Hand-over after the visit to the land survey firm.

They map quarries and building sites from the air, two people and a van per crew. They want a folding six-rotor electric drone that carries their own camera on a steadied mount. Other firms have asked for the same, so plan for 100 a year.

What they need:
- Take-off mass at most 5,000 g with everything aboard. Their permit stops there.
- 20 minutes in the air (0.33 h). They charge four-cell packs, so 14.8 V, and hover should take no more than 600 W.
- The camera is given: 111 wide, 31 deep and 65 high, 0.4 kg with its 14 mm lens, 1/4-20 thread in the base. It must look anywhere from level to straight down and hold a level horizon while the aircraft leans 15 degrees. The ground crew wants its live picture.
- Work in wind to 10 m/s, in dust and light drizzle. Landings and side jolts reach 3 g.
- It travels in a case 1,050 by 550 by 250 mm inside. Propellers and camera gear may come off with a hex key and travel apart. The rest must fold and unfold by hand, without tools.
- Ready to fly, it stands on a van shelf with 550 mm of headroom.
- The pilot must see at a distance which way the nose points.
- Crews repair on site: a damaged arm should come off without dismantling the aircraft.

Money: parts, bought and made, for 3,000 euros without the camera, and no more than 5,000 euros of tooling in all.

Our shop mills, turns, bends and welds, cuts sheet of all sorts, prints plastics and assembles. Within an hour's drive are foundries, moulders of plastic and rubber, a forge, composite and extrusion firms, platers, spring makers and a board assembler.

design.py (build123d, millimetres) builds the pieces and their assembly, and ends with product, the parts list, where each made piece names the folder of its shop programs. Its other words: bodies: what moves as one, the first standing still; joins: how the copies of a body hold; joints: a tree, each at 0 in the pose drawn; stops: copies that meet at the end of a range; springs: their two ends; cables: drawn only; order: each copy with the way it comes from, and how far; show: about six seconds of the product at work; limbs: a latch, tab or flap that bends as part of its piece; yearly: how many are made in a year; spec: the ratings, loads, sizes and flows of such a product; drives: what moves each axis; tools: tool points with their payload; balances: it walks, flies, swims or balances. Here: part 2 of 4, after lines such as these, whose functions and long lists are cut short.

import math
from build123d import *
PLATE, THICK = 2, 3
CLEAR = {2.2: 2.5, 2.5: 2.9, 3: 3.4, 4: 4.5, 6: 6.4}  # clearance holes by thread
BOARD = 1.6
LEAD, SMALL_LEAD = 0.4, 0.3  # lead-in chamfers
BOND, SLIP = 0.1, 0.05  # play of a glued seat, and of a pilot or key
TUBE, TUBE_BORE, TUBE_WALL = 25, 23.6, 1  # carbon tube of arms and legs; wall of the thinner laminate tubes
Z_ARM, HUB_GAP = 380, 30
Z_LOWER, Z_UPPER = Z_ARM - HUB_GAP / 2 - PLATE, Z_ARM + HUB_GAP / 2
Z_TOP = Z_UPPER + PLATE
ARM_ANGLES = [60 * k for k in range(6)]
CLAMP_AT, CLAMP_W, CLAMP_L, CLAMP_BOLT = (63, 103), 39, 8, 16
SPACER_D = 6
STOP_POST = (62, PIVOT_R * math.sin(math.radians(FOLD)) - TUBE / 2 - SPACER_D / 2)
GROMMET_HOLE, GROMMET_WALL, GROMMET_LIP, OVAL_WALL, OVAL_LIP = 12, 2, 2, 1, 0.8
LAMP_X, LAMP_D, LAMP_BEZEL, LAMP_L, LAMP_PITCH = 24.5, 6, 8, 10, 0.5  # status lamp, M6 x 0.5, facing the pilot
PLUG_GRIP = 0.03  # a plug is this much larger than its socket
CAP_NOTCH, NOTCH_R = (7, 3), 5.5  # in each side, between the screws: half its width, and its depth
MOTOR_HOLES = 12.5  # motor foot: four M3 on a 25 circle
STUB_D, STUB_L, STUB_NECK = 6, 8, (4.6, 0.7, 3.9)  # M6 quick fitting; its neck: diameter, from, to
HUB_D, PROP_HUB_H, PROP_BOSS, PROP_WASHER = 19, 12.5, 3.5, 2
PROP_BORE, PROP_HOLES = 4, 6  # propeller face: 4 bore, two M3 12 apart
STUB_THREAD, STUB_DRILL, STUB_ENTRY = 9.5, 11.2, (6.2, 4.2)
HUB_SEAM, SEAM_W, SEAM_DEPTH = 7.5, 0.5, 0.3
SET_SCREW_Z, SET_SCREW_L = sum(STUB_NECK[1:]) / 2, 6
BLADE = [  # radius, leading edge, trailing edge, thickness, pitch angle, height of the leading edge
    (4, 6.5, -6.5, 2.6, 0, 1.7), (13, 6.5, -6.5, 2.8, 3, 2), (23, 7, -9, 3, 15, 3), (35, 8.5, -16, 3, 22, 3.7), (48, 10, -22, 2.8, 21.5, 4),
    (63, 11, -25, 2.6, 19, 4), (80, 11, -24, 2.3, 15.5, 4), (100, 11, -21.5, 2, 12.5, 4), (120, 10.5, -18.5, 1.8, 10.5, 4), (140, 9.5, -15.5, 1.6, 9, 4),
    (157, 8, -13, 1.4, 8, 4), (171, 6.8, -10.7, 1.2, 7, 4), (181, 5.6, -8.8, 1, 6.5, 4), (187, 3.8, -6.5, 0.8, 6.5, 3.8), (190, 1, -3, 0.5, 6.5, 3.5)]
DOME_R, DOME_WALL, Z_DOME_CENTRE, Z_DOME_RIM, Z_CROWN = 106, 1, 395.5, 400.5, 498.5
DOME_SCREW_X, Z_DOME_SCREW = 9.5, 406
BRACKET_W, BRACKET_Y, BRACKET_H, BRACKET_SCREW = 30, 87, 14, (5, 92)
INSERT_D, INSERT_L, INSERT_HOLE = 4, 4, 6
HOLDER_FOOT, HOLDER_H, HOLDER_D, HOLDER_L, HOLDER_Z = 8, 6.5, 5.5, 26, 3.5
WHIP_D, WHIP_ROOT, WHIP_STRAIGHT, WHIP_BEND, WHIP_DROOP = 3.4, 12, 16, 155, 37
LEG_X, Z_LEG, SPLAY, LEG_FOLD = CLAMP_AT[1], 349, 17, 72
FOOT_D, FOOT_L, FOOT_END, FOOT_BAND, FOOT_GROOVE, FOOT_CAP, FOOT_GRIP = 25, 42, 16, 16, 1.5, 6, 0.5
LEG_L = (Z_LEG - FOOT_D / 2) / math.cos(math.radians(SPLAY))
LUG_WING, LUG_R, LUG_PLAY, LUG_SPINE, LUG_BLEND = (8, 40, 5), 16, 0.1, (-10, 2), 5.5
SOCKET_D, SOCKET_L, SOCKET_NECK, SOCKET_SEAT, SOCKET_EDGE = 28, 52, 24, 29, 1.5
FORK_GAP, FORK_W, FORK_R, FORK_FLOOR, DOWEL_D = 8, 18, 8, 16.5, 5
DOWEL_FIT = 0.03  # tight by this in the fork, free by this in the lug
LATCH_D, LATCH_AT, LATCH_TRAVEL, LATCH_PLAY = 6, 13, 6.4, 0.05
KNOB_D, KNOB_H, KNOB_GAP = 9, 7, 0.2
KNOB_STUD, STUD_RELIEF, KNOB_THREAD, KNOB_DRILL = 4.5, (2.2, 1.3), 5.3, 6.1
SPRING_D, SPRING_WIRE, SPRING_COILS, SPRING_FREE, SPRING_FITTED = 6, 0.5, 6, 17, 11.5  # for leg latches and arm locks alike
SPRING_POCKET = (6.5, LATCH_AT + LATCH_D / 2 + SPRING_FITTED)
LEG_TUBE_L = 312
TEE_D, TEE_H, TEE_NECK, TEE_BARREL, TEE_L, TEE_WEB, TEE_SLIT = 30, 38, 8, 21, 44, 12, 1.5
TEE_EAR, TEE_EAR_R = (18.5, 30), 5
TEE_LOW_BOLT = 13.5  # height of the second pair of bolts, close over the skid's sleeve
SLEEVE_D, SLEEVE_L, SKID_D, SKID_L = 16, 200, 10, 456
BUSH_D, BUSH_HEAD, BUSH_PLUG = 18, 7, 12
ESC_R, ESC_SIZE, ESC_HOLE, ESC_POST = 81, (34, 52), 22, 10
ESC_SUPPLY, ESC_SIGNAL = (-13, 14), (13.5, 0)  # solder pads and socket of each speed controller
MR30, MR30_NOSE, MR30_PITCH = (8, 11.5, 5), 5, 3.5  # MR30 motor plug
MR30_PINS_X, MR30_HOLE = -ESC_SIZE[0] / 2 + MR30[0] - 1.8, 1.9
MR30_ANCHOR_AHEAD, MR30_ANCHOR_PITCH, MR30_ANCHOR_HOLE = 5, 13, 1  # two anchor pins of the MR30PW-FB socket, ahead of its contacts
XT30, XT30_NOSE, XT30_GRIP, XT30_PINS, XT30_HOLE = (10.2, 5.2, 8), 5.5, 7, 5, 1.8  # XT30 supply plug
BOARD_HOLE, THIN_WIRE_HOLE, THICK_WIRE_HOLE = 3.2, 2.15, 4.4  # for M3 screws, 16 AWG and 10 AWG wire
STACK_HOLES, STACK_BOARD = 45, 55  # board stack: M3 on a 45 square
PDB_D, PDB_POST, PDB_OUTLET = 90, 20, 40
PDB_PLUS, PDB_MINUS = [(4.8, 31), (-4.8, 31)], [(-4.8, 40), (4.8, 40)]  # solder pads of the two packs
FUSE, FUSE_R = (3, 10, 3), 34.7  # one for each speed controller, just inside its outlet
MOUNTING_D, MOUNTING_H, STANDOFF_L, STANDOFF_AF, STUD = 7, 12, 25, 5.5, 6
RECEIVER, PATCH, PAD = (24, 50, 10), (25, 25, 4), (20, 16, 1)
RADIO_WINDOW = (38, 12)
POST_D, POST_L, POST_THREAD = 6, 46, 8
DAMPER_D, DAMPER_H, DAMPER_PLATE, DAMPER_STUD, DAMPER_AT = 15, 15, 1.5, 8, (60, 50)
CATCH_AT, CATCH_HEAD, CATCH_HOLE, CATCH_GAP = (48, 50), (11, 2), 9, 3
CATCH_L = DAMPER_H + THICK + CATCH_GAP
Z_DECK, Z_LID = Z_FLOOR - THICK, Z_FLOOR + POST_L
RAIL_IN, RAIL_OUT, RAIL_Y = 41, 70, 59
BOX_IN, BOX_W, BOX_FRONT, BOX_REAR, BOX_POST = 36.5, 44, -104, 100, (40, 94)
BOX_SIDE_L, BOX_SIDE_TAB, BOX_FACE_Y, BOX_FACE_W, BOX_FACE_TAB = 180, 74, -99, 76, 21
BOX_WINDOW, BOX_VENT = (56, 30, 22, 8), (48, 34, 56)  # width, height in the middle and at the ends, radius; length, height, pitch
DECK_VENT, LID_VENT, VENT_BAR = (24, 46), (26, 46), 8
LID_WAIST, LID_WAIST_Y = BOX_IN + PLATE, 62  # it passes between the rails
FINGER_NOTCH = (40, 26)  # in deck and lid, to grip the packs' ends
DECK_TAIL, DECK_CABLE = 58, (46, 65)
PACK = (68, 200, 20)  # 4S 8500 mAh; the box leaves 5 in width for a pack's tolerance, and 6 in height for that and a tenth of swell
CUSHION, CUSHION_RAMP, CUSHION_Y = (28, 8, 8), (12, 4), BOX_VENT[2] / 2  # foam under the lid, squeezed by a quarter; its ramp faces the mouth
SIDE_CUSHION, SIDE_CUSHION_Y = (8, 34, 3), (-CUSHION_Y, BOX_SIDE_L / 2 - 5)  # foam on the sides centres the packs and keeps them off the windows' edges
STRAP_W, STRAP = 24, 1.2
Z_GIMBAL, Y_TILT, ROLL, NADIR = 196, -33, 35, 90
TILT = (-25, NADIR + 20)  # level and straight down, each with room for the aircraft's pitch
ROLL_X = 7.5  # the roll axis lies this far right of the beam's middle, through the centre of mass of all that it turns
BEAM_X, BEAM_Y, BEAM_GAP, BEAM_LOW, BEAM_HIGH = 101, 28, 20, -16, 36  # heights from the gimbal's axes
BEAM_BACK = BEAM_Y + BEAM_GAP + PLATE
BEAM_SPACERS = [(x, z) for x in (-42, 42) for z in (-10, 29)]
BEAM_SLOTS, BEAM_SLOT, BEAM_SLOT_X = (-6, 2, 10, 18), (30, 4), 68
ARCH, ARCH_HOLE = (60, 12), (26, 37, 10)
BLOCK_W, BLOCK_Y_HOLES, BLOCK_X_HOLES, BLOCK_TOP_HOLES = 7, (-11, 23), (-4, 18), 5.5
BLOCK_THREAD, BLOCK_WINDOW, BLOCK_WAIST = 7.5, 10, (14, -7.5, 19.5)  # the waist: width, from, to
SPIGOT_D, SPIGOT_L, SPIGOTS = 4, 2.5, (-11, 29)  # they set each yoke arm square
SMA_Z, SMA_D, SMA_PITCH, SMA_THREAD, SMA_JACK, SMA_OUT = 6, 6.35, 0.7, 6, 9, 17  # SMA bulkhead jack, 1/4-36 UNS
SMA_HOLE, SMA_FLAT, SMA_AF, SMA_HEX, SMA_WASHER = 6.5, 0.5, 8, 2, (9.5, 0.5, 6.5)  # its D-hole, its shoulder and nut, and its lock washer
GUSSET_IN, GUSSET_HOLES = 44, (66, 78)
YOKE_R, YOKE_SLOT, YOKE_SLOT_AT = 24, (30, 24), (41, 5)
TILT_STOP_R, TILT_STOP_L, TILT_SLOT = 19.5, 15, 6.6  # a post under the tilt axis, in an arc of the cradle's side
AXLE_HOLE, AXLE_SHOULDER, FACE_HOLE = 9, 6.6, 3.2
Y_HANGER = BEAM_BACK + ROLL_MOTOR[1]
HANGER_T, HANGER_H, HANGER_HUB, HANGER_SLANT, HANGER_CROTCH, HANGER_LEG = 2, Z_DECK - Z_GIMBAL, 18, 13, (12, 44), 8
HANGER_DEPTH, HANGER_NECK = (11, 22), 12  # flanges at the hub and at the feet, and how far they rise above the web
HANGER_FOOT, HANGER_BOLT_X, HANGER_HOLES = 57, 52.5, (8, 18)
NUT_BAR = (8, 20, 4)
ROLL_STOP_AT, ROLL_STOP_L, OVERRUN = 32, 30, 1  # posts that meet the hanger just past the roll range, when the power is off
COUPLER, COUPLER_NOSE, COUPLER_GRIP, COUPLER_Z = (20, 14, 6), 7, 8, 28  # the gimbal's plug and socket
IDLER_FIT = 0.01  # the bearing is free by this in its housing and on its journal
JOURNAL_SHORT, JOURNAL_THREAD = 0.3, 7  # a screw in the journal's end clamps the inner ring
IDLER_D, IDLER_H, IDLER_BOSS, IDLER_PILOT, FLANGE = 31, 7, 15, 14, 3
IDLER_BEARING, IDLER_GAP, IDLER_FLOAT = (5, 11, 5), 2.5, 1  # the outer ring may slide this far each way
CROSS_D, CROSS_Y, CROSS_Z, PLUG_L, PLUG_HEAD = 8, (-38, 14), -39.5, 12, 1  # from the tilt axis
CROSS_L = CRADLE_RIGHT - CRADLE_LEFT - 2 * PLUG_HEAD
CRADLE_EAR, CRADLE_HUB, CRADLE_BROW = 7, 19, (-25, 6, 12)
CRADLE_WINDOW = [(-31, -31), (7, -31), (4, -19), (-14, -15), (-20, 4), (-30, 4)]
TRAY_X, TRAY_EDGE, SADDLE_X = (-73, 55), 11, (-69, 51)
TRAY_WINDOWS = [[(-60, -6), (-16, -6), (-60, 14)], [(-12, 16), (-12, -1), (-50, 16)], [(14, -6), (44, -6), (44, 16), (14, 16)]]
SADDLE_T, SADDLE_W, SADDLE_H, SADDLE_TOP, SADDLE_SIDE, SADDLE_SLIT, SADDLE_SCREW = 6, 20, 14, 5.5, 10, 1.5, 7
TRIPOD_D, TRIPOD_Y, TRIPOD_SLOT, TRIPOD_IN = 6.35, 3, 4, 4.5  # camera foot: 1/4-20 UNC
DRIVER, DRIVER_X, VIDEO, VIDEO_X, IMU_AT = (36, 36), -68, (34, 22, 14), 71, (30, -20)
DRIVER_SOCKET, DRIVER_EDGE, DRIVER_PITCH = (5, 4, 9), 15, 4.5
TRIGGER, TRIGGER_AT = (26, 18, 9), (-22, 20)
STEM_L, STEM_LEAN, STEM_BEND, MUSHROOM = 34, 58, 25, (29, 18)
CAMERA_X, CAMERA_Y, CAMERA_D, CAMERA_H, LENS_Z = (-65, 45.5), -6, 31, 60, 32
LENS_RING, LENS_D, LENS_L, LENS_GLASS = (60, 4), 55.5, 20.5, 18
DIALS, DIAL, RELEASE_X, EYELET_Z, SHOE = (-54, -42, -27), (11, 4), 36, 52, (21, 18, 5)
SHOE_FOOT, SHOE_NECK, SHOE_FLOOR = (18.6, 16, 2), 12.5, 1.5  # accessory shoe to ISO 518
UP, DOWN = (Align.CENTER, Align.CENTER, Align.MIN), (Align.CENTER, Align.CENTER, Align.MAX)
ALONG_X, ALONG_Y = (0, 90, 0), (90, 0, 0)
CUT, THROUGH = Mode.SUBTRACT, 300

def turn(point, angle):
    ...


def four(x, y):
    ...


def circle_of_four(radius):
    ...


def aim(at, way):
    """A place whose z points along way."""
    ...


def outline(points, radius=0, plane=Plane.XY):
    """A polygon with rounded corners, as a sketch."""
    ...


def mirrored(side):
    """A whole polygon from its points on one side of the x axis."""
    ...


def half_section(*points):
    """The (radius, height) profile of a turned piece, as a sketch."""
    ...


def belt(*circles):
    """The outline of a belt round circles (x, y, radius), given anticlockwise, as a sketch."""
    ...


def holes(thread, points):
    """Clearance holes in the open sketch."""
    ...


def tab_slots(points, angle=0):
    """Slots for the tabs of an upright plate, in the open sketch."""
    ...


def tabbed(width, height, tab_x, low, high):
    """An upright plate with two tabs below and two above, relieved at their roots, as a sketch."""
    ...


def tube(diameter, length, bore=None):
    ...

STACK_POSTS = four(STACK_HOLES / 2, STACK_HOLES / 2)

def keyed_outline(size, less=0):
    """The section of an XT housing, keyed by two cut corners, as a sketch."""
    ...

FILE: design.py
# ================================================================ propellers
def make_propeller_hub():
    """Stays on its propeller and spins onto the motor's stub; the propeller's drag draws it tight, and a set screw in the stub's neck keeps it on."""
    r, pilot, top = HUB_D / 2, (PROP_BORE - 0.05) / 2, PROP_HUB_H + PROP_BOSS + PROP_WASHER
    seam = [(r, HUB_SEAM), (r - SEAM_DEPTH, HUB_SEAM), (r - SEAM_DEPTH, HUB_SEAM + SEAM_W), (r, HUB_SEAM + SEAM_W)]
    with BuildPart() as hub:
        revolve(half_section((0, 0), (r - LEAD, 0), (r, LEAD), *seam, (r, PROP_HUB_H - LEAD), (r - LEAD, PROP_HUB_H), (pilot, PROP_HUB_H),
                             (pilot, top - LEAD), (pilot - LEAD, top), (0, top)), Axis.Z)
        Cylinder(STUB_ENTRY[0] / 2, STUB_ENTRY[1], align=UP, mode=CUT)
        Cylinder(STUB_D / 2, STUB_THREAD, align=UP, mode=CUT)  # M6
        Cylinder(5 / 2, STUB_DRILL, align=UP, mode=CUT)
        with GridLocations(2 * PROP_HOLES, 0, 2, 1):
            Hole(3 / 2)  # M3
        with Locations((0, 0, SET_SCREW_Z)):
            Cylinder(3 / 2, HUB_D, rotation=ALONG_Y, align=DOWN, mode=CUT)  # M3
    return hub.part


def make_propeller_washer():
    with BuildPart() as washer:
        Cylinder(HUB_D / 2, PROP_WASHER, align=UP)
        chamfer(washer.edges().sort_by(Axis.Z)[-1], 0.6)
        Hole((PROP_BORE + 0.1) / 2)
        with GridLocations(2 * PROP_HOLES, 0, 2, 1):
            Hole(3.2 / 2)
    return washer.part


def blade_section(r, lead, trail, thickness, angle, height, hand):
    """A cambered aerofoil across the blade at radius r: its upper and its lower curve."""
    curves = []
    for side in (1, -1):
        points = []
        for k in range(7):
            s, t = math.cos(math.radians(30 * k)), math.sin(math.radians(30 * k))
            y = (lead + trail + (lead - trail) * s) / 2
            camber = 0.002 * angle * (lead - trail) * t * t
            points.append(Vector(r, hand * y, height - (lead - y) * math.tan(math.radians(angle)) + camber + side * thickness / 2 * t * (1 + 0.35 * s)))
        curves.append(Edge.make_spline(points[::side], parameters=list(range(7))))
    return Wire(curves)


def propeller(hand):
    blade = Solid.make_loft([blade_section(*row, hand) for row in BLADE])
    with BuildPart() as prop:
        Cylinder(HUB_D / 2, PROP_BOSS, align=UP)
        with PolarLocations(0, 2):
            add(blade)
        Hole(PROP_BORE / 2)
        with GridLocations(2 * PROP_HOLES, 0, 2, 1):
            Hole(3.1 / 2)
    return prop.part


def make_anticlockwise_propeller():
    return propeller(1)


def make_clockwise_propeller():
    return propeller(-1)


# ================================================================ dome and aerials
def dome_screw(x, radius=DOME_R):
    """A place on the dome's back, from the sphere's centre, with z along the normal."""
    z = Z_DOME_SCREW - Z_DOME_CENTRE
    way = Vector(x, math.sqrt(DOME_R ** 2 - x * x - z * z), z).normalized()
    return aim(way * radius, way)


DOME_SCREWS = [(Rot(0, 0, a), x) for a in (0, 180) for x in (-DOME_SCREW_X, DOME_SCREW_X)]


def dome_section(less=0):
    """A ball with a small flat at its crown, as a sketch."""
    with BuildSketch() as sketch:
        Circle(DOME_R - less)
        with Locations((0, Z_CROWN - Z_DOME_CENTRE - less)):
            Rectangle(THROUGH, THROUGH, align=(Align.CENTER, Align.MIN), mode=CUT)
    return sketch.sketch


def make_dome():
    """Origin at the sphere's centre. It is closed against rain: air comes up through the hub's windows, passes the speed controllers, and leaves by the gap under the rim."""
    with BuildPart() as dome:
        with BuildSketch(Plane.XZ):
            add(dome_section())
            add(dome_section(DOME_WALL), mode=CUT)
            with Locations((0, Z_DOME_RIM - Z_DOME_CENTRE)):
                Rectangle(THROUGH, THROUGH, align=Align.MIN, mode=Mode.INTERSECT)
        revolve(axis=Axis.Z)
        with Locations(*[side * dome_screw(x) for side, x in DOME_SCREWS]):
            Hole(CLEAR[3] / 2, 3)
    return dome.part


def make_dome_bracket():
    """Its face follows the inside of the dome; origin at the sphere's centre"""
    foot, inside = Z_TOP - Z_DOME_CENTRE, DOME_R - DOME_WALL
    with BuildPart() as bracket:
        extrude(outline([(BRACKET_Y, foot), (DOME_R, foot), (DOME_R, foot + BRACKET_H), (BRACKET_Y + 7, foot + BRACKET_H), (BRACKET_Y, foot + INSERT_HOLE + 2)],
                        plane=Plane.YZ), BRACKET_W / 2, both=True)
        Sphere(inside, mode=Mode.INTERSECT)
        with Locations(*[dome_screw(x, inside) for x in (-DOME_SCREW_X, DOME_SCREW_X)]):
            Hole(INSERT_D / 2, INSERT_HOLE)
        with Locations(*[(x, BRACKET_SCREW[1], foot) for x in (-BRACKET_SCREW[0], BRACKET_SCREW[0])]):
            Cylinder(INSERT_D / 2, INSERT_HOLE, align=UP, mode=CUT)
    return bracket.part


def make_aerial_holder():
    with BuildPart() as holder:
        Cylinder(HOLDER_FOOT / 2, HOLDER_H, align=UP)
        with BuildSketch(Plane.YZ):
            with Locations((0, HOLDER_Z)):
                Circle(HOLDER_D / 2)
        extrude(amount=HOLDER_L)
        with BuildSketch(Plane.YZ.offset(WHIP_ROOT)):
            with Locations((0, HOLDER_Z)):
                Circle((WHIP_D + BOND) / 2)
        extrude(amount=HOLDER_L, mode=CUT)
        with Locations((WHIP_ROOT - 3, HOLDER_D / 2, HOLDER_Z)):  # the coaxial lead enters here
            Box(8, HOLDER_D + 2, 2, mode=CUT)
        Cylinder(1.7 / 2, HOLDER_H - 1, align=UP, mode=CUT)  # pilot for a 2.2 tapping screw
    return holder.part


# ================================================================ legs
LUG_WINGS = [x - LEG_X for x in CLAMP_AT]
LATCH_SLOT = LATCH_D + LATCH_PLAY


def make_leg_lug():
    """Origin on the pivot. A wing under each of the arm's two clamps takes the leg's moment; two notches take the latch, and two horns end the leg's travel."""
    (width, _, high), top = LUG_WING, Z_LOWER - Z_LEG
    tail = LUG_WINGS[0] - width / 2
    down = [turn((-x, -FORK_FLOOR), SPLAY) for x in (0, FORK_R)]
    level = [turn((x, -FORK_FLOOR), SPLAY + LEG_FOLD) for x in (FORK_R, 0)]
    with BuildPart() as lug:
        with BuildSketch(Plane.XZ) as tongue:
            Circle(LUG_R)
            add(outline([(0, 0), down[0], turn((0, -2 * LUG_R), SPLAY + LEG_FOLD / 2), level[1]]), mode=Mode.INTERSECT)
            add(outline([(0, 0), *down, LUG_SPINE, (tail + width, top - high), (tail, top - high), (tail, top), (width / 2, top), *level]))
            fillet(tongue.vertices().sort_by_distance((*LUG_SPINE, 0))[0], LUG_BLEND)
            for angle in (SPLAY, SPLAY + LEG_FOLD):
                with Locations(Rot(0, 0, angle) * Pos(0, -LATCH_AT - FORK_FLOOR / 2)):
                    SlotCenterToCenter(FORK_FLOOR, LATCH_SLOT, rotation=90, mode=CUT)
            Circle((DOWEL_D + DOWEL_FIT) / 2, mode=CUT)
        extrude(amount=FORK_GAP / 2 - LUG_PLAY, both=True)
        with Locations(*[(x, 0, top) for x in LUG_WINGS]):
            Box(*LUG_WING, align=DOWN)
            with GridLocations(0, 2 * CLAMP_BOLT, 1, 2):
                Hole(3 / 2)  # M3
        with Locations((LUG_WINGS[0], 0, top)):
            Hole(CLEAR[3] / 2)  # the fixed arm's screw is drawn through here
    return lug.part


def make_leg_socket():
    """Origin on the pivot, the leg toward -z."""
    r, bore = SOCKET_D / 2, (TUBE + BOND) / 2
    with BuildPart() as socket:
        revolve(half_section((0, -SOCKET_NECK), (r - SOCKET_EDGE, -SOCKET_NECK), (r, -SOCKET_NECK - SOCKET_EDGE), (r, LEAD - SOCKET_L), (r - LEAD, -SOCKET_L),
                             (bore + LEAD, -SOCKET_L), (bore, LEAD - SOCKET_L), (bore, -SOCKET_SEAT), (0, -SOCKET_SEAT)), Axis.Z)
        with BuildSketch(Plane.XZ):  # fork with round ends
            Circle(FORK_R)
            Rectangle(2 * FORK_R, SOCKET_NECK, align=(Align.CENTER, Align.MAX))
            Circle((DOWEL_D - DOWEL_FIT) / 2, mode=CUT)
            with Locations((0, -LATCH_AT - LATCH_TRAVEL / 2)):
                SlotCenterToCenter(LATCH_TRAVEL, LATCH_SLOT, rotation=90, mode=CUT)
        extrude(amount=FORK_W / 2, both=True)
        with Locations((0, 0, -FORK_FLOOR)):
            Box(SOCKET_D, FORK_GAP, SOCKET_D, align=UP, mode=CUT)
        Cylinder(SPRING_POCKET[0] / 2, SPRING_POCKET[1], align=DOWN, mode=CUT)
    return socket.part


LATCH_HALF = FORK_W / 2 + KNOB_GAP


def knob_rim(z, way):
    """The chamfered outside of a latch knob whose face lies at z."""
    r = KNOB_D / 2
    return [(r - LEAD, z), (r, z + way * LEAD), (r, z + way * (KNOB_H - 2)), (r - 2, z + way * KNOB_H), (0, z + way * KNOB_H)]


def make_latch_pin():
    """Cross pin with one knob."""
    r, neck, start, tip = LATCH_D / 2, STUD_RELIEF[0] / 2, LATCH_HALF + STUD_RELIEF[1], LATCH_HALF + KNOB_STUD
    with BuildPart() as pin:
        revolve(half_section(*knob_rim(-LATCH_HALF, -1)[::-1], (r, -LATCH_HALF), (r, LATCH_HALF - SMALL_LEAD), (r - SMALL_LEAD, LATCH_HALF),
                             (neck, LATCH_HALF), (neck, start), (3 / 2, start), (3 / 2, tip - LEAD), (3 / 2 - LEAD, tip), (0, tip)), Axis.Z)  # M3
    return pin.part


def make_latch_knob():
    with BuildPart() as knob:
        revolve(half_section((0, 0), *knob_rim(0, 1)), Axis.Z)
        Cylinder(3 / 2, KNOB_THREAD, align=UP, mode=CUT)  # M3
        Cylinder(2.5 / 2, KNOB_DRILL, align=UP, mode=CUT)
    return knob.part


def make_latch_spring():
    return tube(SPRING_D, SPRING_FITTED, SPRING_D - 2 * SPRING_WIRE)


def make_leg_tube():
    return tube(TUBE, LEG_TUBE_L, TUBE_BORE)


TEE_BOLTS = [(side * TEE_EAR[0], z) for z in (TEE_EAR[1], TEE_LOW_BOLT) for side in (-1, 1)]


def make_tee_joint():
    """Origin on the skid's axis y. Slit from the top down to the skid: the upper two bolts squeeze the leg's tube, the lower two the skid's sleeve."""
    ear_y, ear_z = TEE_EAR
    with BuildPart() as tee:
        revolve(half_section((0, 0), (TEE_BARREL / 2 - 1, 0), (TEE_D / 2, TEE_NECK + 2), (TEE_D / 2, TEE_H - 0.6), (TEE_D / 2 - 0.6, TEE_H), (0, TEE_H)), Axis.Z)
        Cylinder(TEE_BARREL / 2, TEE_L, rotation=ALONG_Y)
        with BuildSketch(Plane.YZ):
            add(belt((ear_y, ear_z, TEE_EAR_R), (-ear_y, ear_z, TEE_EAR_R), (3 - TEE_L / 2, 3, 2), (TEE_L / 2 - 3, 3, 2)))
        extrude(amount=TEE_WEB / 2, both=True)
        Cylinder(SLEEVE_D / 2, THROUGH, rotation=ALONG_Y, mode=CUT)
        revolve(half_section((0, LEG_L - SOCKET_SEAT - LEG_TUBE_L), (TUBE / 2, LEG_L - SOCKET_SEAT - LEG_TUBE_L), (TUBE / 2, TEE_H - 0.6), (TUBE / 2 + 0.6, TEE_H), (0, TEE_H)),
                Axis.Z, mode=CUT)
        Box(TEE_SLIT, THROUGH, THROUGH, align=UP, mode=CUT)
        with Locations(*[(0, y, z) for y, z in TEE_BOLTS]):
            Cylinder(CLEAR[3] / 2, THROUGH, rotation=ALONG_X, mode=CUT)
    return tee.part


def make_skid_sleeve():
    return tube(SLEEVE_D, SLEEVE_L)


def make_skid_tube():
    return tube(SKID_D, SKID_L)


def make_sleeve_bush():
    """Rubber: fills the ring between sleeve and skid, and grips both."""
    bore, plug, r = (SKID_D - FOOT_GRIP) / 2, SLEEVE_D / 2 - TUBE_WALL + FOOT_GRIP / 2, BUSH_D / 2
    with BuildPart() as bush:
        revolve(half_section((bore, -BUSH_PLUG), (plug - 0.6, -BUSH_PLUG), (plug, 1.5 - BUSH_PLUG), (plug, 0), (r, 0), (r, BUSH_HEAD - 1), (r - 1, BUSH_HEAD),
                             (bore + 0.6, BUSH_HEAD), (bore, BUSH_HEAD - 0.6)), Axis.Z)
    return bush.part


def make_foot():
    """Rubber barrel with two grooves, closed at +z."""
    r, end, half, band, groove = FOOT_D / 2, FOOT_END / 2, FOOT_L / 2, FOOT_BAND / 2, FOOT_GROOVE
    bore = (SKID_D - FOOT_GRIP) / 2
    with BuildPart() as foot:
        with BuildSketch(Plane.XZ):
            with BuildLine():
                ThreePointArc((r - 0.6, -band + groove), (r, 0), (r - 0.6, band - groove))
                for way in (-1, 1):
                    Polyline((r - 0.6, way * (band - groove)), (r - 2.5, way * (band - groove + 0.3)), (r - 2.5, way * (band + 0.2)), (r - 1.2, way * (band + 0.5)))
                    RadiusArc((r - 1.2, way * (band + 0.5)), (end, way * half), -way * FOOT_L)
                Polyline((end, half), (0, half), (0, half - FOOT_CAP), (bore, half - FOOT_CAP), (bore, 1 - half), (bore + 1, -half), (end, -half))
            make_face()
        revolve(axis=Axis.Z)
    return foot.part


# ================================================================ boards
def make_speed_controller():
    """Three-phase bridge for one motor; x points outward along the arm"""
    with BuildPart() as board:
        with BuildSketch():
            RectangleRounded(*ESC_SIZE, 3)
            with GridLocations(0, 2 * ESC_HOLE, 1, 2):
                Circle(BOARD_HOLE / 2, mode=CUT)
            with Locations((ESC_SUPPLY[0], 0)), GridLocations(0, 2 * ESC_SUPPLY[1], 1, 2):
                Circle(THIN_WIRE_HOLE / 2, mode=CUT)
            with Locations((MR30_PINS_X, 0)), GridLocations(0, MR30_PITCH, 1, 3):
                Circle(MR30_HOLE / 2, mode=CUT)
            with Locations((MR30_PINS_X - MR30_ANCHOR_AHEAD, 0)), GridLocations(0, MR30_ANCHOR_PITCH, 1, 2):
                Circle(MR30_ANCHOR_HOLE / 2, mode=CUT)
        extrude(amount=BOARD)
    return board.part


def make_distribution_board():
    """Heavy copper from both packs to the six speed controllers, with an ideal diode for each pack and the 5 V and 12 V regulators"""
    with BuildPart() as board:
        with BuildSketch():
            Circle(PDB_D / 2)
            with Locations(*STACK_POSTS):
                Circle(BOARD_HOLE / 2, mode=CUT)
            with Locations(*PDB_PLUS, *PDB_MINUS):
                Circle(THICK_WIRE_HOLE / 2, mode=CUT)
            with PolarLocations(PDB_OUTLET, len(ARM_ANGLES), ARM_ANGLES[0]), GridLocations(0, XT30_PINS, 1, 2):
                Circle(XT30_HOLE / 2, mode=CUT)
        extrude(amount=BOARD)
    return board.part


def stack_outline():
    with BuildSketch() as sketch:
        RectangleRounded(STACK_BOARD, STACK_BOARD, 5)
        with Locations(*STACK_POSTS):
            Circle(BOARD_HOLE / 2, mode=CUT)
    return sketch.sketch


def make_flight_controller():
    """Two processors, inertial sensor, barometer, log memory, USB port and buzzer, and the stop channel's gate in the six motor signals"""
    with BuildPart() as board:
        extrude(stack_outline(), BOARD)
    return board.part


def make_radio_deck():
    with BuildPart() as deck:
        with BuildSketch():
            add(stack_outline())
            with GridLocations(0, PAD[1] + RADIO_WINDOW[1], 1, 2):
                SlotOverall(*RADIO_WINDOW, mode=CUT)
        extrude(amount=PLATE)
    return deck.part


def make_satellite_receiver():
    with BuildPart() as receiver:
        extrude(stack_outline(), BOARD)
        Box(17, 22, 2.5, align=DOWN)  # shielded receiver
        with Locations((-20, 0, 0)):
            Box(5, 11, 4, align=DOWN)  # socket
    return receiver.part


def make_patch_aerial():
    with BuildPart() as patch:
        with BuildSketch(Plane.XY.offset(BOARD)):
            RectangleRounded(*PATCH[:2], 2)
        extrude(amount=PATCH[2])
    return patch.part


def module(size):
    with BuildPart() as case:
        Box(*size, align=UP)
        fillet(case.edges().filter_by(Axis.Z), 2)
    return case.part


def make_radio_receiver():
    return module(RECEIVER)


def make_foam_pad():
    return module(PAD)  # foam tape


def mr30_outline(less=0):
    """The section of an MR30 plug, keyed by its chamfered side, as a sketch."""
    w, top = MR30[1] / 2 - less, MR30[2] - less
    return outline([(-w, less), (w, less), (w, top - 1.5), (w - 1.5, top), (-w, top)], plane=Plane.YZ)


def make_motor_plug():
    with BuildPart() as plug:
        extrude(mr30_outline(), -MR30[0])
        extrude(mr30_outline(0.6 - PLUG_GRIP / 2), MR30_NOSE)
    return plug.part


def make_motor_socket():
    """MR30 socket on the speed controller's inner edge"""
    with BuildPart() as socket:
        Box(MR30[0], MR30[1] + 1.6, MR30[2] + 0.8, align=(Align.MIN, Align.CENTER, Align.MIN))
        extrude(mr30_outline(0.6), MR30_NOSE + 0.3, mode=CUT)
    return socket.part


def make_supply_socket():
    """XT30 socket, upright on the distribution board"""
    with BuildPart() as socket:
        extrude(keyed_outline(XT30), XT30[2])
        extrude(keyed_outline(XT30, 0.6).moved(Pos(0, 0, XT30[2])), -XT30_NOSE - 0.3, mode=CUT)
    return socket.part


def make_controller_fuse():
    with BuildPart() as fuse:
        Box(*FUSE, align=UP)
    return fuse.part


def make_supply_plug():
    """On the two supply leads of a speed controller"""
    with BuildPart() as plug:
        extrude(keyed_outline(XT30), XT30_GRIP)
        extrude(keyed_outline(XT30, 0.6 - PLUG_GRIP / 2), -XT30_NOSE)
    return plug.part


def stacking_post(length, d=None):
    """Round or hexagonal, with an M3 stud below and an M3 hole above"""
    with BuildPart() as post:
        with BuildSketch():
            Circle(d / 2) if d else RegularPolygon(STANDOFF_AF / 2, 6, major_radius=False)
        extrude(amount=length)
        Cylinder(3 / 2, STUD, align=DOWN)
        with Locations((0, 0, length)):
            Hole(3 / 2, STUD)
    return post.part


def make_board_mounting():
    return stacking_post(MOUNTING_H, MOUNTING_D)


def make_stack_standoff():
    return stacking_post(STANDOFF_L)


def make_stop_post():
    """Spaces the hub plates and stops a folded arm; its stud goes through the lower plate into a post of the damper rail."""
    return stacking_post(HUB_GAP, SPACER_D)


# ================================================================ damped deck and battery box
HANGER_FEET = [-HANGER_BOLT_X, HANGER_BOLT_X]
HANGER_BOLTS = [(x, Y_HANGER + y) for x in HANGER_FEET for y in HANGER_HOLES]


def make_post():
    """Tapped M3 at both ends; hangs the rails and spaces the battery box."""
    with BuildPart() as post:
        Cylinder(POST_D / 2, POST_L, align=UP)
        chamfer(post.edges().filter_by(GeomType.CIRCLE), 0.3)
        for z, way in ((0, -1), (POST_L, 1)):
            with Locations(aim((0, 0, z), (0, 0, way))):
                Hole(3 / 2, POST_THREAD)
                Hole(2.5 / 2, POST_THREAD + 2)
    return post.part


def make_nut_bar():
    """Bonded on the deck over each foot of the hanger, so that one key takes the gimbal off from below"""
    with BuildPart() as bar:
        Box(*NUT_BAR, align=UP)
        with GridLocations(0, HANGER_HOLES[1] - HANGER_HOLES[0], 1, 2):
            Hole(3 / 2)  # M3
    return bar.part


def make_damper_rail():
    with BuildPart() as rail:
        with BuildSketch():
            side = [(RAIL_IN, RAIL_Y), (RAIL_OUT, RAIL_Y), (RAIL_OUT, STOP_POST[1] - 8), (RAIL_OUT - 12, 12)]
            add(outline(mirrored(side), 5))
            holes(4, [(DAMPER_AT[0], s * DAMPER_AT[1]) for s in (-1, 1)])
            holes(3, [(STOP_POST[0], s * STOP_POST[1]) for s in (-1, 1)])
            with Locations(*[(CATCH_AT[0], s * CATCH_AT[1]) for s in (-1, 1)]):
                Circle(CATCH_HOLE / 2, mode=CUT)
        extrude(amount=THICK)
    return rail.part


def make_catch_pin():
    """Stands on the deck and passes freely through the rail; its head catches the deck if a damper tears."""
    r, (head, high) = POST_D / 2, CATCH_HEAD
    with BuildPart() as pin:
        revolve(half_section((0, 0), (r - 0.3, 0), (r, 0.3), (r, CATCH_L), (head / 2, CATCH_L), (head / 2, CATCH_L + high), (0, CATCH_L + high)), Axis.Z)
        Hole(3 / 2, POST_THREAD)  # M3
        Hole(2.5 / 2, POST_THREAD + 2)
    return pin.part


def make_damper_plate():
    with BuildPart() as plate:
        Cylinder(DAMPER_D / 2 - 0.3, DAMPER_PLATE, align=UP)
        Cylinder(4 / 2, DAMPER_STUD, align=DOWN)  # M4
        chamfer(plate.edges().sort_by(Axis.Z)[0], LEAD)
    return plate.part


def make_damper_rubber():
    with BuildPart() as rubber:
        with Locations((0, 0, DAMPER_H / 2)):
            Cylinder(DAMPER_D / 2, DAMPER_H - 2 * DAMPER_PLATE)
    return rubber.part


def box_cutouts(vent):
    """Holes, slots, vents and the finger notch that deck and lid share, in the open sketch."""
    holes(3, four(*BOX_POST))
    tab_slots(four(BOX_IN + PLATE / 2, BOX_SIDE_TAB), 90)
    tab_slots([(x, BOX_FACE_Y - PLATE / 2) for x in (-BOX_FACE_TAB, BOX_FACE_TAB)])
    with GridLocations(vent[0] + VENT_BAR, BOX_VENT[2], 2, 3):
        RectangleRounded(*vent, 6, mode=CUT)
    with Locations((0, BOX_REAR)):
        SlotOverall(*FINGER_NOTCH, mode=CUT)


def make_deck():
    """Floor of the battery box, with wings for the dampers and a tail for the gimbal's hanger."""
    with BuildPart() as deck:
        with BuildSketch():
            side = [(BOX_W, BOX_FRONT), (BOX_W, -RAIL_Y - 10), (RAIL_OUT, -RAIL_Y), (RAIL_OUT, -RAIL_Y + 20), (BOX_W + 2, -22), (BOX_W + 2, 22),
                    (RAIL_OUT, RAIL_Y - 20), (RAIL_OUT, RAIL_Y), (DECK_TAIL, RAIL_Y + 12), (DECK_TAIL, BOX_REAR)]
            add(outline(side + [(-x, y) for x, y in side[::-1]], 4))
            box_cutouts(DECK_VENT)
            holes(4, four(*DAMPER_AT))
            holes(3, four(*CATCH_AT) + HANGER_BOLTS)
            with Locations(DECK_CABLE):
                Circle(GROMMET_HOLE / 2, mode=CUT)
        extrude(amount=THICK)
    return deck.part


def make_box_lid():
    with BuildPart() as lid:
        with BuildSketch():
            side = [(BOX_W, BOX_FRONT), (BOX_W, -LID_WAIST_Y - 8), (LID_WAIST, -LID_WAIST_Y), (LID_WAIST, LID_WAIST_Y), (BOX_W, LID_WAIST_Y + 8), (BOX_W, BOX_REAR)]
            add(outline(side + [(-x, y) for x, y in side[::-1]], 4))
            box_cutouts(LID_VENT)
        extrude(amount=PLATE)
    return lid.part


def make_box_side():
    with BuildPart() as side:
        with BuildSketch():
            add(tabbed(BOX_SIDE_L, POST_L, BOX_SIDE_TAB, PLATE, PLATE))
            with GridLocations(BOX_VENT[2], 0, 3, 1):
                RectangleRounded(*BOX_VENT[:2], 8, mode=CUT)
        extrude(amount=PLATE)
    return side.part


def box_window():
    """Arched above and below, as a sketch."""
    width, middle, ends, radius = BOX_WINDOW
    with BuildSketch() as sketch:
        with BuildLine():
            for way in (-1, 1):
                ThreePointArc((-width / 2, way * ends / 2), (0, way * middle / 2), (width / 2, way * ends / 2))
                Line((way * width / 2, -ends / 2), (way * width / 2, ends / 2))
        make_face()
        fillet(sketch.vertices(), radius)
    return sketch.sketch


def make_box_face():
    with BuildPart() as face:
        with BuildSketch():
            add(tabbed(BOX_FACE_W, POST_L, BOX_FACE_TAB, PLATE, PLATE))
            add(box_window(), mode=CUT)
        extrude(amount=PLATE)
    return face.part


def make_battery_pack():
    with BuildPart() as pack:
        Box(*PACK, align=(Align.CENTER, Align.MIN, Align.MIN))
        fillet(pack.edges(), 3)
    return pack.part


def make_pack_cushion():
    """Cut in profile: x runs toward the box's mouth, y away from the lid"""
    (length, high, wide), (run, fall) = CUSHION, CUSHION_RAMP
    with BuildPart() as cushion:
        extrude(outline([(-length / 2, 0), (length / 2, 0), (length / 2, high - fall), (length / 2 - run, high), (-length / 2, high)]), wide)
    return cushion.part


def make_side_cushion():
    return module(SIDE_CUSHION)

def make_battery_strap():
    """Round the box from end to end: it draws the packs against the face."""
    length, height = BOX_FACE_Y + PACK[1] - BOX_FRONT, Z_LID + PLATE - Z_DECK
    with BuildPart() as strap:
        with BuildSketch(Plane.YZ):
            with Locations((BOX_FRONT + length / 2, height / 2)):
                RectangleRounded(length + 2 * STRAP, height + 2 * STRAP, STRAP)
                Rectangle(length, height, mode=CUT)
        extrude(amount=STRAP_W / 2, both=True)
    return strap.part


# ================================================================ gimbal
def motor_face(x=0, bore=AXLE_HOLE):
    """Holes for a gimbal motor or the idler, about that point on the open sketch's x axis."""
    with Locations((x, 0)):
        Circle(bore / 2, mode=CUT)
        with Locations(*circle_of_four(MOTOR_HOLES)):
            Circle(FACE_HOLE / 2, mode=CUT)


HANGER_SIDE = HANGER_HUB + 2 * HANGER_T  # from the roll axis to a flange's outer face; every bend has an inside radius of one thickness
HANGER_KNEE = (HANGER_H - 2 * HANGER_T + (HANGER_SIDE + HANGER_T) * math.sin(math.radians(HANGER_SLANT))) / math.cos(math.radians(HANGER_SLANT))
FOOT_BEND = turn((HANGER_SIDE + HANGER_T, HANGER_KNEE), -HANGER_SLANT)
FLANGE_OUTLINE = [(2 * HANGER_T, 0), (HANGER_DEPTH[0], 0), (HANGER_DEPTH[1], HANGER_KNEE - HANGER_NECK), (HANGER_DEPTH[1], HANGER_KNEE), (2 * HANGER_T, HANGER_KNEE)]


def hanger_web():
    """The flat V between the hanger's flanges, as a sketch."""
    top = HANGER_KNEE - HANGER_NECK
    side = [*[turn(p, -HANGER_SLANT) for p in ((HANGER_HUB, 0), (HANGER_HUB, top), (HANGER_HUB - HANGER_LEG, top))], HANGER_CROTCH]
    with BuildSketch() as sketch:
        add(outline(side + [(-x, z) for x, z in side[::-1]]))
        fillet([v for v in sketch.vertices() if abs(v.Y - HANGER_CROTCH[1]) < 0.01], 6)
        Circle(HANGER_HUB)
        motor_face()
    return sketch.sketch


def make_gimbal_hanger():
    """Origin on the roll axis. Both edges are bent back into deep flanges, which carry the gimbal's overhang up to two feet under the deck."""
    t, leaning = HANGER_T, Rot(0, HANGER_SLANT, 0)
    with BuildPart() as hanger:
        with BuildSketch(leaning), Locations((HANGER_HUB, 2 * t)):  # bend from web to flange
            Circle(2 * t)
            Circle(t, mode=CUT)
            Rectangle(2 * t, 2 * t, align=(Align.MIN, Align.MAX), mode=Mode.INTERSECT)
        extrude(amount=HANGER_KNEE - HANGER_NECK)
        extrude(outline(FLANGE_OUTLINE, plane=Plane(leaning * Plane.YZ.offset(HANGER_SIDE).location)), -t)
        with BuildSketch(Plane.XZ.offset(-2 * t)), Locations(FOOT_BEND):  # foot
            Circle(2 * t)
            Circle(t, mode=CUT)
            Polygon((0, 0), (0, 4 * t), turn((-4 * t, 0), -HANGER_SLANT), align=None, mode=Mode.INTERSECT)
            with Locations((0, t)):
                Rectangle(HANGER_FOOT - FOOT_BEND[0], t, align=Align.MIN)
        extrude(amount=2 * t - HANGER_DEPTH[1])
        mirror(about=Plane.YZ)
        with BuildSketch(Plane.XZ):
            add(hanger_web())
        extrude(amount=-t)
        with Locations(*[(x, y - Y_HANGER, HANGER_H) for x, y in HANGER_BOLTS]):
            Hole(CLEAR[3] / 2, t)
    return hanger.part


BLOCK_X = BEAM_X - BLOCK_W / 2
BEAM_MIDDLE = BEAM_Y + BEAM_GAP / 2
BEAM_SCREWS = BEAM_SPACERS + [(x, z) for x in (-BLOCK_X, BLOCK_X) for z in BLOCK_Y_HOLES]
ROLL_STOP = turn((HANGER_SIDE + SPACER_D / 2, ROLL_STOP_AT), -HANGER_SLANT - ROLL - OVERRUN)
ROLL_STOPS = [(ROLL_X + side * ROLL_STOP[0], ROLL_STOP[1]) for side in (1, -1)]


def make_beam_back():
    """The roll motor turns this plate."""
    with BuildPart() as plate:
        with BuildSketch() as sketch:
            add(outline([(-BEAM_X, BEAM_LOW), (BEAM_X, BEAM_LOW), (BEAM_X, BEAM_HIGH), (GUSSET_IN - 2, BEAM_HIGH), (ARCH[0] / 2, BEAM_HIGH + ARCH[1]),
                         (-ARCH[0] / 2, BEAM_HIGH + ARCH[1]), (2 - GUSSET_IN, BEAM_HIGH), (-BEAM_X, BEAM_HIGH)]))
            fillet([v for v in sketch.vertices() if abs(v.X) < GUSSET_IN], 4)
            motor_face(ROLL_X)
            holes(3, BEAM_SCREWS + ROLL_STOPS)
            with Locations((-ARCH_HOLE[0], ARCH_HOLE[1]), ARCH_HOLE[:2]):
                Circle(ARCH_HOLE[2] / 2, mode=CUT)
        extrude(amount=PLATE)
    return plate.part


def make_beam_front():
    with BuildPart() as plate:
        with BuildSketch():
            add(outline([(-BEAM_X, BEAM_LOW), (BEAM_X, BEAM_LOW), (BEAM_X, BEAM_HIGH), (-BEAM_X, BEAM_HIGH)]))
            holes(3, BEAM_SCREWS)
            with Locations(*[(x, z) for x in (-BEAM_SLOT_X, 0, BEAM_SLOT_X) for z in BEAM_SLOTS]):
                SlotOverall(*BEAM_SLOT, mode=CUT)  # air for the boards, ways for the leads
        extrude(amount=PLATE)
    return plate.part


def make_beam_gusset():
    with BuildPart() as gusset:
        with BuildSketch():
            half = BEAM_GAP / 2 + PLATE
            add(outline([(GUSSET_IN, -half), (BEAM_X + THICK, -half), (BEAM_X + THICK, half), (GUSSET_IN, half)], 2))
            holes(3, [(BLOCK_X, -BLOCK_TOP_HOLES), (BLOCK_X, BLOCK_TOP_HOLES)])
            holes(4, [(x, 0) for x in GUSSET_HOLES])
        extrude(amount=PLATE)
    return gusset.part


def make_beam_block():
    """Closes each end of the beam; tapped M3 for its plates, the gusset and the yoke's arm, which sits on its two spigots."""
    waist, low, high = BLOCK_WAIST
    with BuildPart() as block:
        with BuildSketch(Plane.YZ):
            with Locations((0, (BEAM_LOW + BEAM_HIGH) / 2)):
                Rectangle(BEAM_GAP, BEAM_HIGH - BEAM_LOW)
            with Locations(*[(side * (waist + BEAM_GAP) / 2, (low + high) / 2) for side in (-1, 1)]):
                RectangleRounded(BEAM_GAP, high - low, NOTCH_R, mode=CUT)
            with Locations((0, SMA_Z)):
                Circle(BLOCK_WINDOW / 2, mode=CUT)
            with Locations(*[(0, z) for z in BLOCK_X_HOLES]):
                Circle(3 / 2, mode=CUT)
        extrude(amount=BLOCK_W / 2, both=True)
        with BuildSketch(Plane.YZ.offset(BLOCK_W / 2)), Locations(*[(0, z) for z in SPIGOTS]):
            Circle((SPIGOT_D - SLIP) / 2)
        extrude(amount=SPIGOT_L)
        chamfer(block.edges().group_by(Axis.X)[-1], SMALL_LEAD)
        with Locations(*[(0, 0, z) for z in BLOCK_Y_HOLES]):
            Cylinder(3 / 2, THROUGH, rotation=ALONG_Y, mode=CUT)
        with Locations(*[(0, y, BEAM_HIGH) for y in (-BLOCK_TOP_HOLES, BLOCK_TOP_HOLES)]):
            Hole(3 / 2, BLOCK_THREAD)
            Hole(2.5 / 2, BLOCK_THREAD + 2)
    return block.part


def sma_outline(d):
    """The section of an SMA bulkhead jack or of its hole, with the flat below, as a sketch."""
    with BuildSketch() as sketch:
        Circle(d / 2)
        with Locations((0, SMA_FLAT - d / 2)):
            Rectangle(d, d, align=(Align.CENTER, Align.MAX), mode=CUT)
        fillet(sketch.vertices().group_by(Axis.Y)[0], 1.6)
    return sketch.sketch


def yoke_plate(way):
    """Origin on the tilt axis, x toward the back; way is the sketch of the hole into the beam."""
    back, middle = BEAM_BACK - Y_TILT, BEAM_MIDDLE - Y_TILT
    with BuildPart() as arm:
        with BuildSketch():
            add(belt((0, 0, YOKE_R), (back - 2, BEAM_LOW + 2, 2), (back - 2, BEAM_HIGH - 2, 2), (back - BEAM_GAP - 2, BEAM_HIGH - 2, 2)))
            motor_face(bore=IDLER_PILOT)
            holes(3, [(0, -TILT_STOP_R), *[(middle, z) for z in BLOCK_X_HOLES]])
            with Locations(*[(middle, z) for z in SPIGOTS]):
                Circle(SPIGOT_D / 2, mode=CUT)
            with Locations((middle, SMA_Z)):
                add(way, mode=CUT)
            with Locations(YOKE_SLOT_AT):
                RectangleRounded(*YOKE_SLOT, 8, mode=CUT)
        extrude(amount=THICK)
    return arm.part


def make_yoke_arm():
    """Carries the tilt motor and, in a D-hole, the video transmitter's jack."""
    return yoke_plate(sma_outline(SMA_HOLE))


def make_idler_yoke_arm():
    """Carries the idler, and the bush for the camera's lead."""
    with BuildSketch() as way:
        Circle(AXLE_HOLE / 2)
    return yoke_plate(way.sketch)


def make_idler_housing():
    """Piloted in the yoke's left arm, with the tilt motor's holes. The bearing floats clear of its shoulder: the motor alone sets the cradle along its axis."""
    r, seat, boss, pilot = IDLER_D / 2, (IDLER_BEARING[1] + IDLER_FIT) / 2, IDLER_BOSS / 2, (IDLER_PILOT - SLIP) / 2
    with BuildPart() as housing:
        revolve(half_section((seat, 0), (AXLE_HOLE / 2, 0), (AXLE_HOLE / 2, -SPIGOT_L), (pilot - LEAD, -SPIGOT_L), (pilot, LEAD - SPIGOT_L), (pilot, 0), (r, 0), (r, FLANGE),
                             (boss, FLANGE), (boss, IDLER_H - LEAD), (boss - LEAD, IDLER_H), (seat + LEAD, IDLER_H), (seat, IDLER_H - LEAD)), Axis.Z)
        with Locations(*circle_of_four(MOTOR_HOLES)):
            Hole(3 / 2)  # M3
    return housing.part


def make_idler_axle():
    """Flange inside the cradle, a pilot through its side, and the journal."""
    r, pilot, journal = IDLER_D / 2, (AXLE_HOLE - SLIP) / 2, (IDLER_BEARING[0] - IDLER_FIT) / 2
    shoulder = THICK + IDLER_GAP
    tip = shoulder + IDLER_BEARING[2] - JOURNAL_SHORT
    with BuildPart() as axle:
        revolve(half_section((0, -FLANGE), (r, -FLANGE), (r, 0), (pilot, 0), (pilot, THICK - LEAD), (pilot - LEAD, THICK), (AXLE_SHOULDER / 2, THICK), (AXLE_SHOULDER / 2, shoulder),
                             (journal, shoulder), (journal, tip - LEAD), (journal - LEAD, tip), (0, tip)), Axis.Z)
        with Locations(*circle_of_four(MOTOR_HOLES)):
            Hole(3 / 2)  # M3
        with Locations((0, 0, tip)):
            Hole(3 / 2, JOURNAL_THREAD)  # M3
            Hole(2.5 / 2, JOURNAL_THREAD + 1.5)
    return axle.part


def make_cradle_side():
    """Origin on the tilt axis, x toward the back. The ends of its arc meet the tilt stop just past the range."""
    with BuildPart() as side:
        with BuildSketch():
            add(belt((CROSS_Y[0], CROSS_Z, CRADLE_EAR), (CROSS_Y[1], CROSS_Z, CRADLE_EAR), (0, 0, CRADLE_HUB), CRADLE_BROW))
            motor_face()
            holes(3, [(y, CROSS_Z) for y in CROSS_Y])
            add(outline(CRADLE_WINDOW, 2.5), mode=CUT)
            SlotArc(Edge.make_circle(TILT_STOP_R, start_angle=270 - TILT[1] - OVERRUN, end_angle=270 - TILT[0] + OVERRUN), TILT_SLOT, mode=CUT)
        extrude(amount=THICK)
    return side.part


def make_cross_tube():
    return tube(CROSS_D, CROSS_L)


def make_tube_plug():
    """Bonded into each end of a cross tube, and tapped M3"""
    r = CROSS_D / 2 - TUBE_WALL - BOND / 2
    with BuildPart() as plug:
        revolve(half_section((3 / 2, -PLUG_HEAD), (CROSS_D / 2, -PLUG_HEAD), (CROSS_D / 2, 0), (r, 0), (r, PLUG_L - LEAD), (r - LEAD, PLUG_L), (3 / 2, PLUG_L)), Axis.Z)
    return plug.part


SADDLE_SCREWS = [(x, y + d * SADDLE_SCREW) for y in CROSS_Y for x in SADDLE_X for d in (-1, 1)]


def make_camera_tray():
    """Origin under the tilt axis and the lens."""
    front, back = CROSS_Y[0] - TRAY_EDGE, CROSS_Y[1] + TRAY_EDGE
    with BuildPart() as tray:
        with BuildSketch():
            add(outline([(TRAY_X[0], front), (TRAY_X[1], front), (TRAY_X[1], back), (TRAY_X[0], back)], 3))
            holes(2.5, SADDLE_SCREWS)
            with Locations((0, TRIPOD_Y - TRIPOD_SLOT / 2)):
                SlotCenterToCenter(TRIPOD_SLOT, TRIPOD_D + 0.3, rotation=90, mode=CUT)  # the camera slides here to balance
            for window in TRAY_WINDOWS:
                add(outline(window, 2.5), mode=CUT)
        extrude(amount=PLATE)
    return tray.part


def saddle_outline():
    top, half = SADDLE_TOP, SADDLE_W / 2
    side = [(half, top), (half, top - SADDLE_SIDE), (4.5, top - SADDLE_SIDE), (2.5, top - SADDLE_H)]
    return outline(side + [(-y, z) for y, z in side[::-1]], 1.6)


def make_tray_saddle():
    """Slit collar on a cross tube: the tray's screws hold it and draw it shut. Origin on the tube's axis x."""
    top, half = SADDLE_TOP, SADDLE_W / 2
    with BuildPart() as saddle:
        with BuildSketch(Plane.YZ):
            add(saddle_outline())
            Circle(CROSS_D / 2, mode=CUT)
            with Locations((half, 0)):
                Rectangle(SADDLE_W, SADDLE_SLIT, mode=CUT)
        extrude(amount=SADDLE_T / 2, both=True)
        with Locations((0, -SADDLE_SCREW, top), (0, SADDLE_SCREW, top)):
            Hole(2.5 / 2)  # M2.5
            Hole(CLEAR[2.5] / 2, top)
            with Locations((0, 0, -top)):
                Cone(0, CLEAR[2.5] / 2, 0.3 * CLEAR[2.5], align=DOWN, mode=CUT)  # the drill's point
    return saddle.part


def coupler_nose(less):
    """The keyed section in which the gimbal's plug and socket mate, as a sketch."""
    w, low, high = COUPLER[0] / 2 - less, less, COUPLER[2] - less
    return outline([(-w, low), (w, low), (w, high - 1.5), (w - 1.5, high), (-w, high)], plane=Plane.XZ.offset(-COUPLER[1] / 2))


def make_gimbal_socket():
    """With this plug drawn and the hanger's four bolts out, the gimbal comes off for transport"""
    with BuildPart() as socket:
        Box(*COUPLER, align=UP)
        extrude(coupler_nose(1), COUPLER_NOSE + 0.5, dir=(0, -1, 0), mode=CUT)
    return socket.part


def make_gimbal_plug():
    with BuildPart() as plug:
        extrude(coupler_nose(0.5), COUPLER_GRIP, dir=(0, 1, 0))
        extrude(coupler_nose(1 - PLUG_GRIP / 2), COUPLER_NOSE, dir=(0, -1, 0))
    return plug.part


def make_gimbal_driver():
    with BuildPart() as driver:
        add(module((*DRIVER, BOARD)))
        with Locations((0, 0, BOARD)):
            Box(9, 9, 1.5, align=UP)  # processor
            with GridLocations(0, 22, 1, 2):
                Box(10, 5, 1.2, align=UP)  # a bridge for each motor
            with Locations((DRIVER_EDGE, 0, 0)):
                with GridLocations(0, DRIVER_PITCH, 1, 6):
                    Box(*DRIVER_SOCKET, align=UP)  # control, supply, roll motor, 12 V out, tilt motor, inertial sensor
    return driver.part


def make_camera_trigger():
    """Fires the camera by its multi-port lead, passes its live picture on, and reads the flash shoe"""
    return module(TRIGGER)


def make_inertial_sensor():
    return module((*PAD[:2], 4))


JACK_TIP = BEAM_X + THICK + SMA_JACK
SMA_NUT = JACK_TIP - SMA_THREAD - BEAM_X - SMA_OUT


def make_video_transmitter():
    """Its jack's shoulder is drawn against the yoke's arm by a nut, so that the aerial's loads go into the arm"""
    jack = Plane((BEAM_X - VIDEO_X, 0, BEAM_GAP / 2 - PAD[2]), x_dir=(0, 0, -1), z_dir=(1, 0, 0))
    with BuildPart() as transmitter:
        add(module(VIDEO))
        with BuildSketch(jack):
            Circle(SMA_D / 2)
        extrude(amount=VIDEO_X - BEAM_X)
        with BuildSketch(jack):
            RegularPolygon(SMA_AF / 2, 6, major_radius=False)
        extrude(amount=-SMA_HEX)
        with BuildSketch(jack):
            add(sma_outline(SMA_D))
        extrude(amount=JACK_TIP - BEAM_X)
    return transmitter.part


STEM_KNEE = turn((0, STEM_L), -STEM_LEAN)
STEM_CENTRE = turn((-STEM_BEND, STEM_L), -STEM_LEAN)


def make_video_aerial_stem():
    """SMA elbow on the transmitter's jack x, and a stiff lead that leans outward and bends upright."""
    with BuildPart() as stem:
        with BuildSketch(Plane.YZ.offset(SMA_NUT)):
            RegularPolygon(SMA_AF / 2, 6, major_radius=False)
        extrude(amount=8)
        Box(8, 7, 7)
        with Locations(Rot(0, STEM_LEAN, 0)):
            Cylinder(2.2, 12, align=UP)
        with BuildLine(Plane.XZ):
            Line((0, 0), STEM_KNEE)
            CenterArc(STEM_CENTRE, STEM_BEND, -STEM_LEAN, STEM_LEAN)
        with BuildSketch(Plane.XY.rotated((0, STEM_LEAN, 0))):
            Circle(1.2)
        sweep()
        with BuildSketch(Plane.YZ.offset(SMA_NUT)):
            Circle(SMA_D / 2)
        extrude(amount=SMA_THREAD, mode=CUT)
    return stem.part


def make_video_aerial_cap():
    d, h = MUSHROOM
    with BuildPart() as cap:
        revolve(half_section((0, 0), (3, 0), (4, 4), (d / 2, 5), (d / 2, h + 4), (0, h + 4)), Axis.Z)
        fillet(cap.edges().filter_by(GeomType.CIRCLE).filter_by(lambda e: e.radius > d / 3), 3)
    return cap.part


# ================================================================ camera (bought); origin under the lens axis, in the front face
def shoe_foot(less=0):
    """The T that slides into the flash shoe from behind."""
    (width, length, high), back = SHOE_FOOT, SHOE[1] / 2
    with BuildPart() as foot:
        with Locations((0, back - length / 2, SHOE_FLOOR)):
            Box(width - less, length, high, align=UP)
            Box(SHOE_NECK, length, SHOE[2] - SHOE_FLOOR, align=UP)
    return foot.part


def make_camera_body():
    with BuildPart() as body:
        extrude(outline([(CAMERA_X[0], 0), (CAMERA_X[1], 0), (CAMERA_X[1], CAMERA_D - 3), (CAMERA_X[0], CAMERA_D - 3)], 6), CAMERA_H)
        fillet(body.edges().group_by(Axis.Z)[-1], 2.5)
        with Locations((3, CAMERA_D - 3, CAMERA_H / 2 - 3)):
            Box(74, 6, 46)  # screen
        with Locations((CAMERA_X[0] + 17, 0, 24)):
            Box(22, 5, 40)  # grip
        fillet(body.edges().filter_by(Axis.Z).group_by(Axis.Y)[0], 2)
        with Locations((0, CAMERA_D / 2, CAMERA_H)):
            Box(*SHOE, align=UP)  # flash shoe
        add(shoe_foot(PLUG_GRIP).moved(Pos(0, CAMERA_D / 2, CAMERA_H)), mode=CUT)
        with Locations((0, TRIPOD_Y - CAMERA_Y, 0)):
            Cylinder(TRIPOD_D / 2, TRIPOD_IN + 1.5, align=UP, mode=CUT)  # 1/4-20 UNC
    return body.part


def make_lens_mount():
    """Bright bayonet ring with its release button; the lens looks along z."""
    with BuildPart() as mount:
        with BuildSketch():
            Circle(LENS_RING[0] / 2)
            with Locations((RELEASE_X - 4, 0)):
                SlotOverall(19, 11)
        extrude(amount=LENS_RING[1])
        chamfer(mount.edges().group_by(Axis.Z)[-1], 0.8)
    return mount.part


def make_lens():
    r, z = LENS_D / 2, LENS_RING[1]
    front = z + LENS_L
    with BuildPart() as lens:
        revolve(half_section((0, z), (r, z), (r, z + 8), (r - 0.8, z + 8), (r - 0.8, z + 9), (r, z + 9), (r, front - 4), (r - 2, front - 3), (r - 2, front), (r - 4.5, front),
                             (r - 4.5, front - 2), (r - 11, front - 2), (r - 11, front - 3), (LENS_GLASS / 2, front - 5), (0, front - 5)), Axis.Z)
    return lens.part


def make_lens_glass():
    z = LENS_RING[1] + LENS_L - 5
    with BuildPart() as glass:
        with BuildSketch(Plane.XZ):
            with BuildLine():
                Polyline((0, z + 2), (0, z), (LENS_GLASS / 2 - 0.2, z))
                TangentArc((0, z + 2), (LENS_GLASS / 2 - 0.2, z), tangent=(1, 0))
            make_face()
        revolve(axis=Axis.Z)
    return glass.part


def make_camera_dial():
    with BuildPart() as dial:
        Cylinder(DIAL[0] / 2, DIAL[1], align=UP)
        chamfer(dial.edges().sort_by(Axis.Z)[-1], 1)
    return dial.part


def make_camera_eyelet():
    with BuildPart() as eyelet:
        with BuildSketch(Plane.XZ):
            with Locations((3, 0)):
                Circle(4)
            Rectangle(3, 8, align=(Align.MIN, Align.CENTER))
            Rectangle(8, 8, align=(Align.MAX, Align.CENTER), mode=CUT)
            with Locations((3.5, 0)):
                Circle(1.5, mode=CUT)
        extrude(amount=1.5, both=True)
    return eyelet.part


def make_shoe_plug():
    """Reports each exposure, so that the picture gets its position."""
    with BuildPart() as plug:
        add(shoe_foot())
        with Locations((0, 0, SHOE[2])):
            add(module((SHOE_FOOT[0], SHOE[1], 8)))
    return plug.part


def make_tripod_screw():
    with BuildPart() as screw:
        Cylinder(6, 4, align=UP)
        chamfer(screw.edges().sort_by(Axis.Z)[-1], 1)
        Cylinder(TRIPOD_D / 2, PLATE + TRIPOD_IN, align=DOWN)
        with Locations((0, 0, 4)):
            Box(14, 1.8, 3, mode=CUT)  # coin slot
    return screw.part


# ================================================================ standard parts
def screw(d, length, head, high, key, button):
    with BuildPart() as part:
        rim = [(head / 2, 0.15 * high), (0.45 * head, 0.45 * high), (0.25 * head, high)] if button else [(head / 2, 0.9 * high), (0.45 * head, high)]
        revolve(half_section((0, -length), (0.38 * d, -length), (d / 2, 0.12 * d - length), (d / 2, 0), (head / 2, 0), *rim, (0, high)), Axis.Z)
        with BuildSketch(Plane.XY.offset(high)):
            RegularPolygon(key / 2, 6, major_radius=False)
        extrude(amount=-0.6 * high, mode=CUT)
    return part.part


def button_screw(d, length):
    """ISO 7380"""
    return screw(d, length, *{2.5: (4.7, 1.4, 1.5), 3: (5.7, 1.65, 2), 4: (7.6, 2.2, 2.5)}[d], True)


def cap_screw(d, length):
    """ISO 4762"""
    return screw(d, length, *{2.5: (4.5, 2.5, 2), 3: (5.5, 3, 2.5)}[d], False)


def lock_nut(d):
    """ISO 10511"""
    flats, hexagon, high = {3: (5.5, 2.4, 4), 4: (7, 3.2, 5)}[d]
    with BuildPart() as nut:
        with BuildSketch():
            RegularPolygon(flats / 2, 6, major_radius=False)
        extrude(amount=hexagon)
        Cylinder(0.46 * flats, high, align=UP)
        Hole(d / 2)
    return nut.part


def hexagon_nut(d):
    """ISO 4032 M4, or the panel nut of the status lamp or the video jack"""
    flats, high = {4: (7, 3.2), LAMP_D: (8, 2), SMA_D: (SMA_AF, SMA_HEX)}[d]
    with BuildPart() as nut:
        with BuildSketch():
            RegularPolygon(flats / 2, 6, major_radius=False)
            Circle(d / 2, mode=CUT)
        extrude(amount=high)
    return nut.part


def make_set_screw():
    """ISO 4026 M3"""
    with BuildPart() as part:
        Cylinder(3 / 2, SET_SCREW_L, align=DOWN)
        chamfer(part.edges().sort_by(Axis.Z)[0], 0.35)
        with BuildSketch():
            RegularPolygon(1.5 / 2, 6, major_radius=False)
        extrude(amount=-2, mode=CUT)
    return part.part
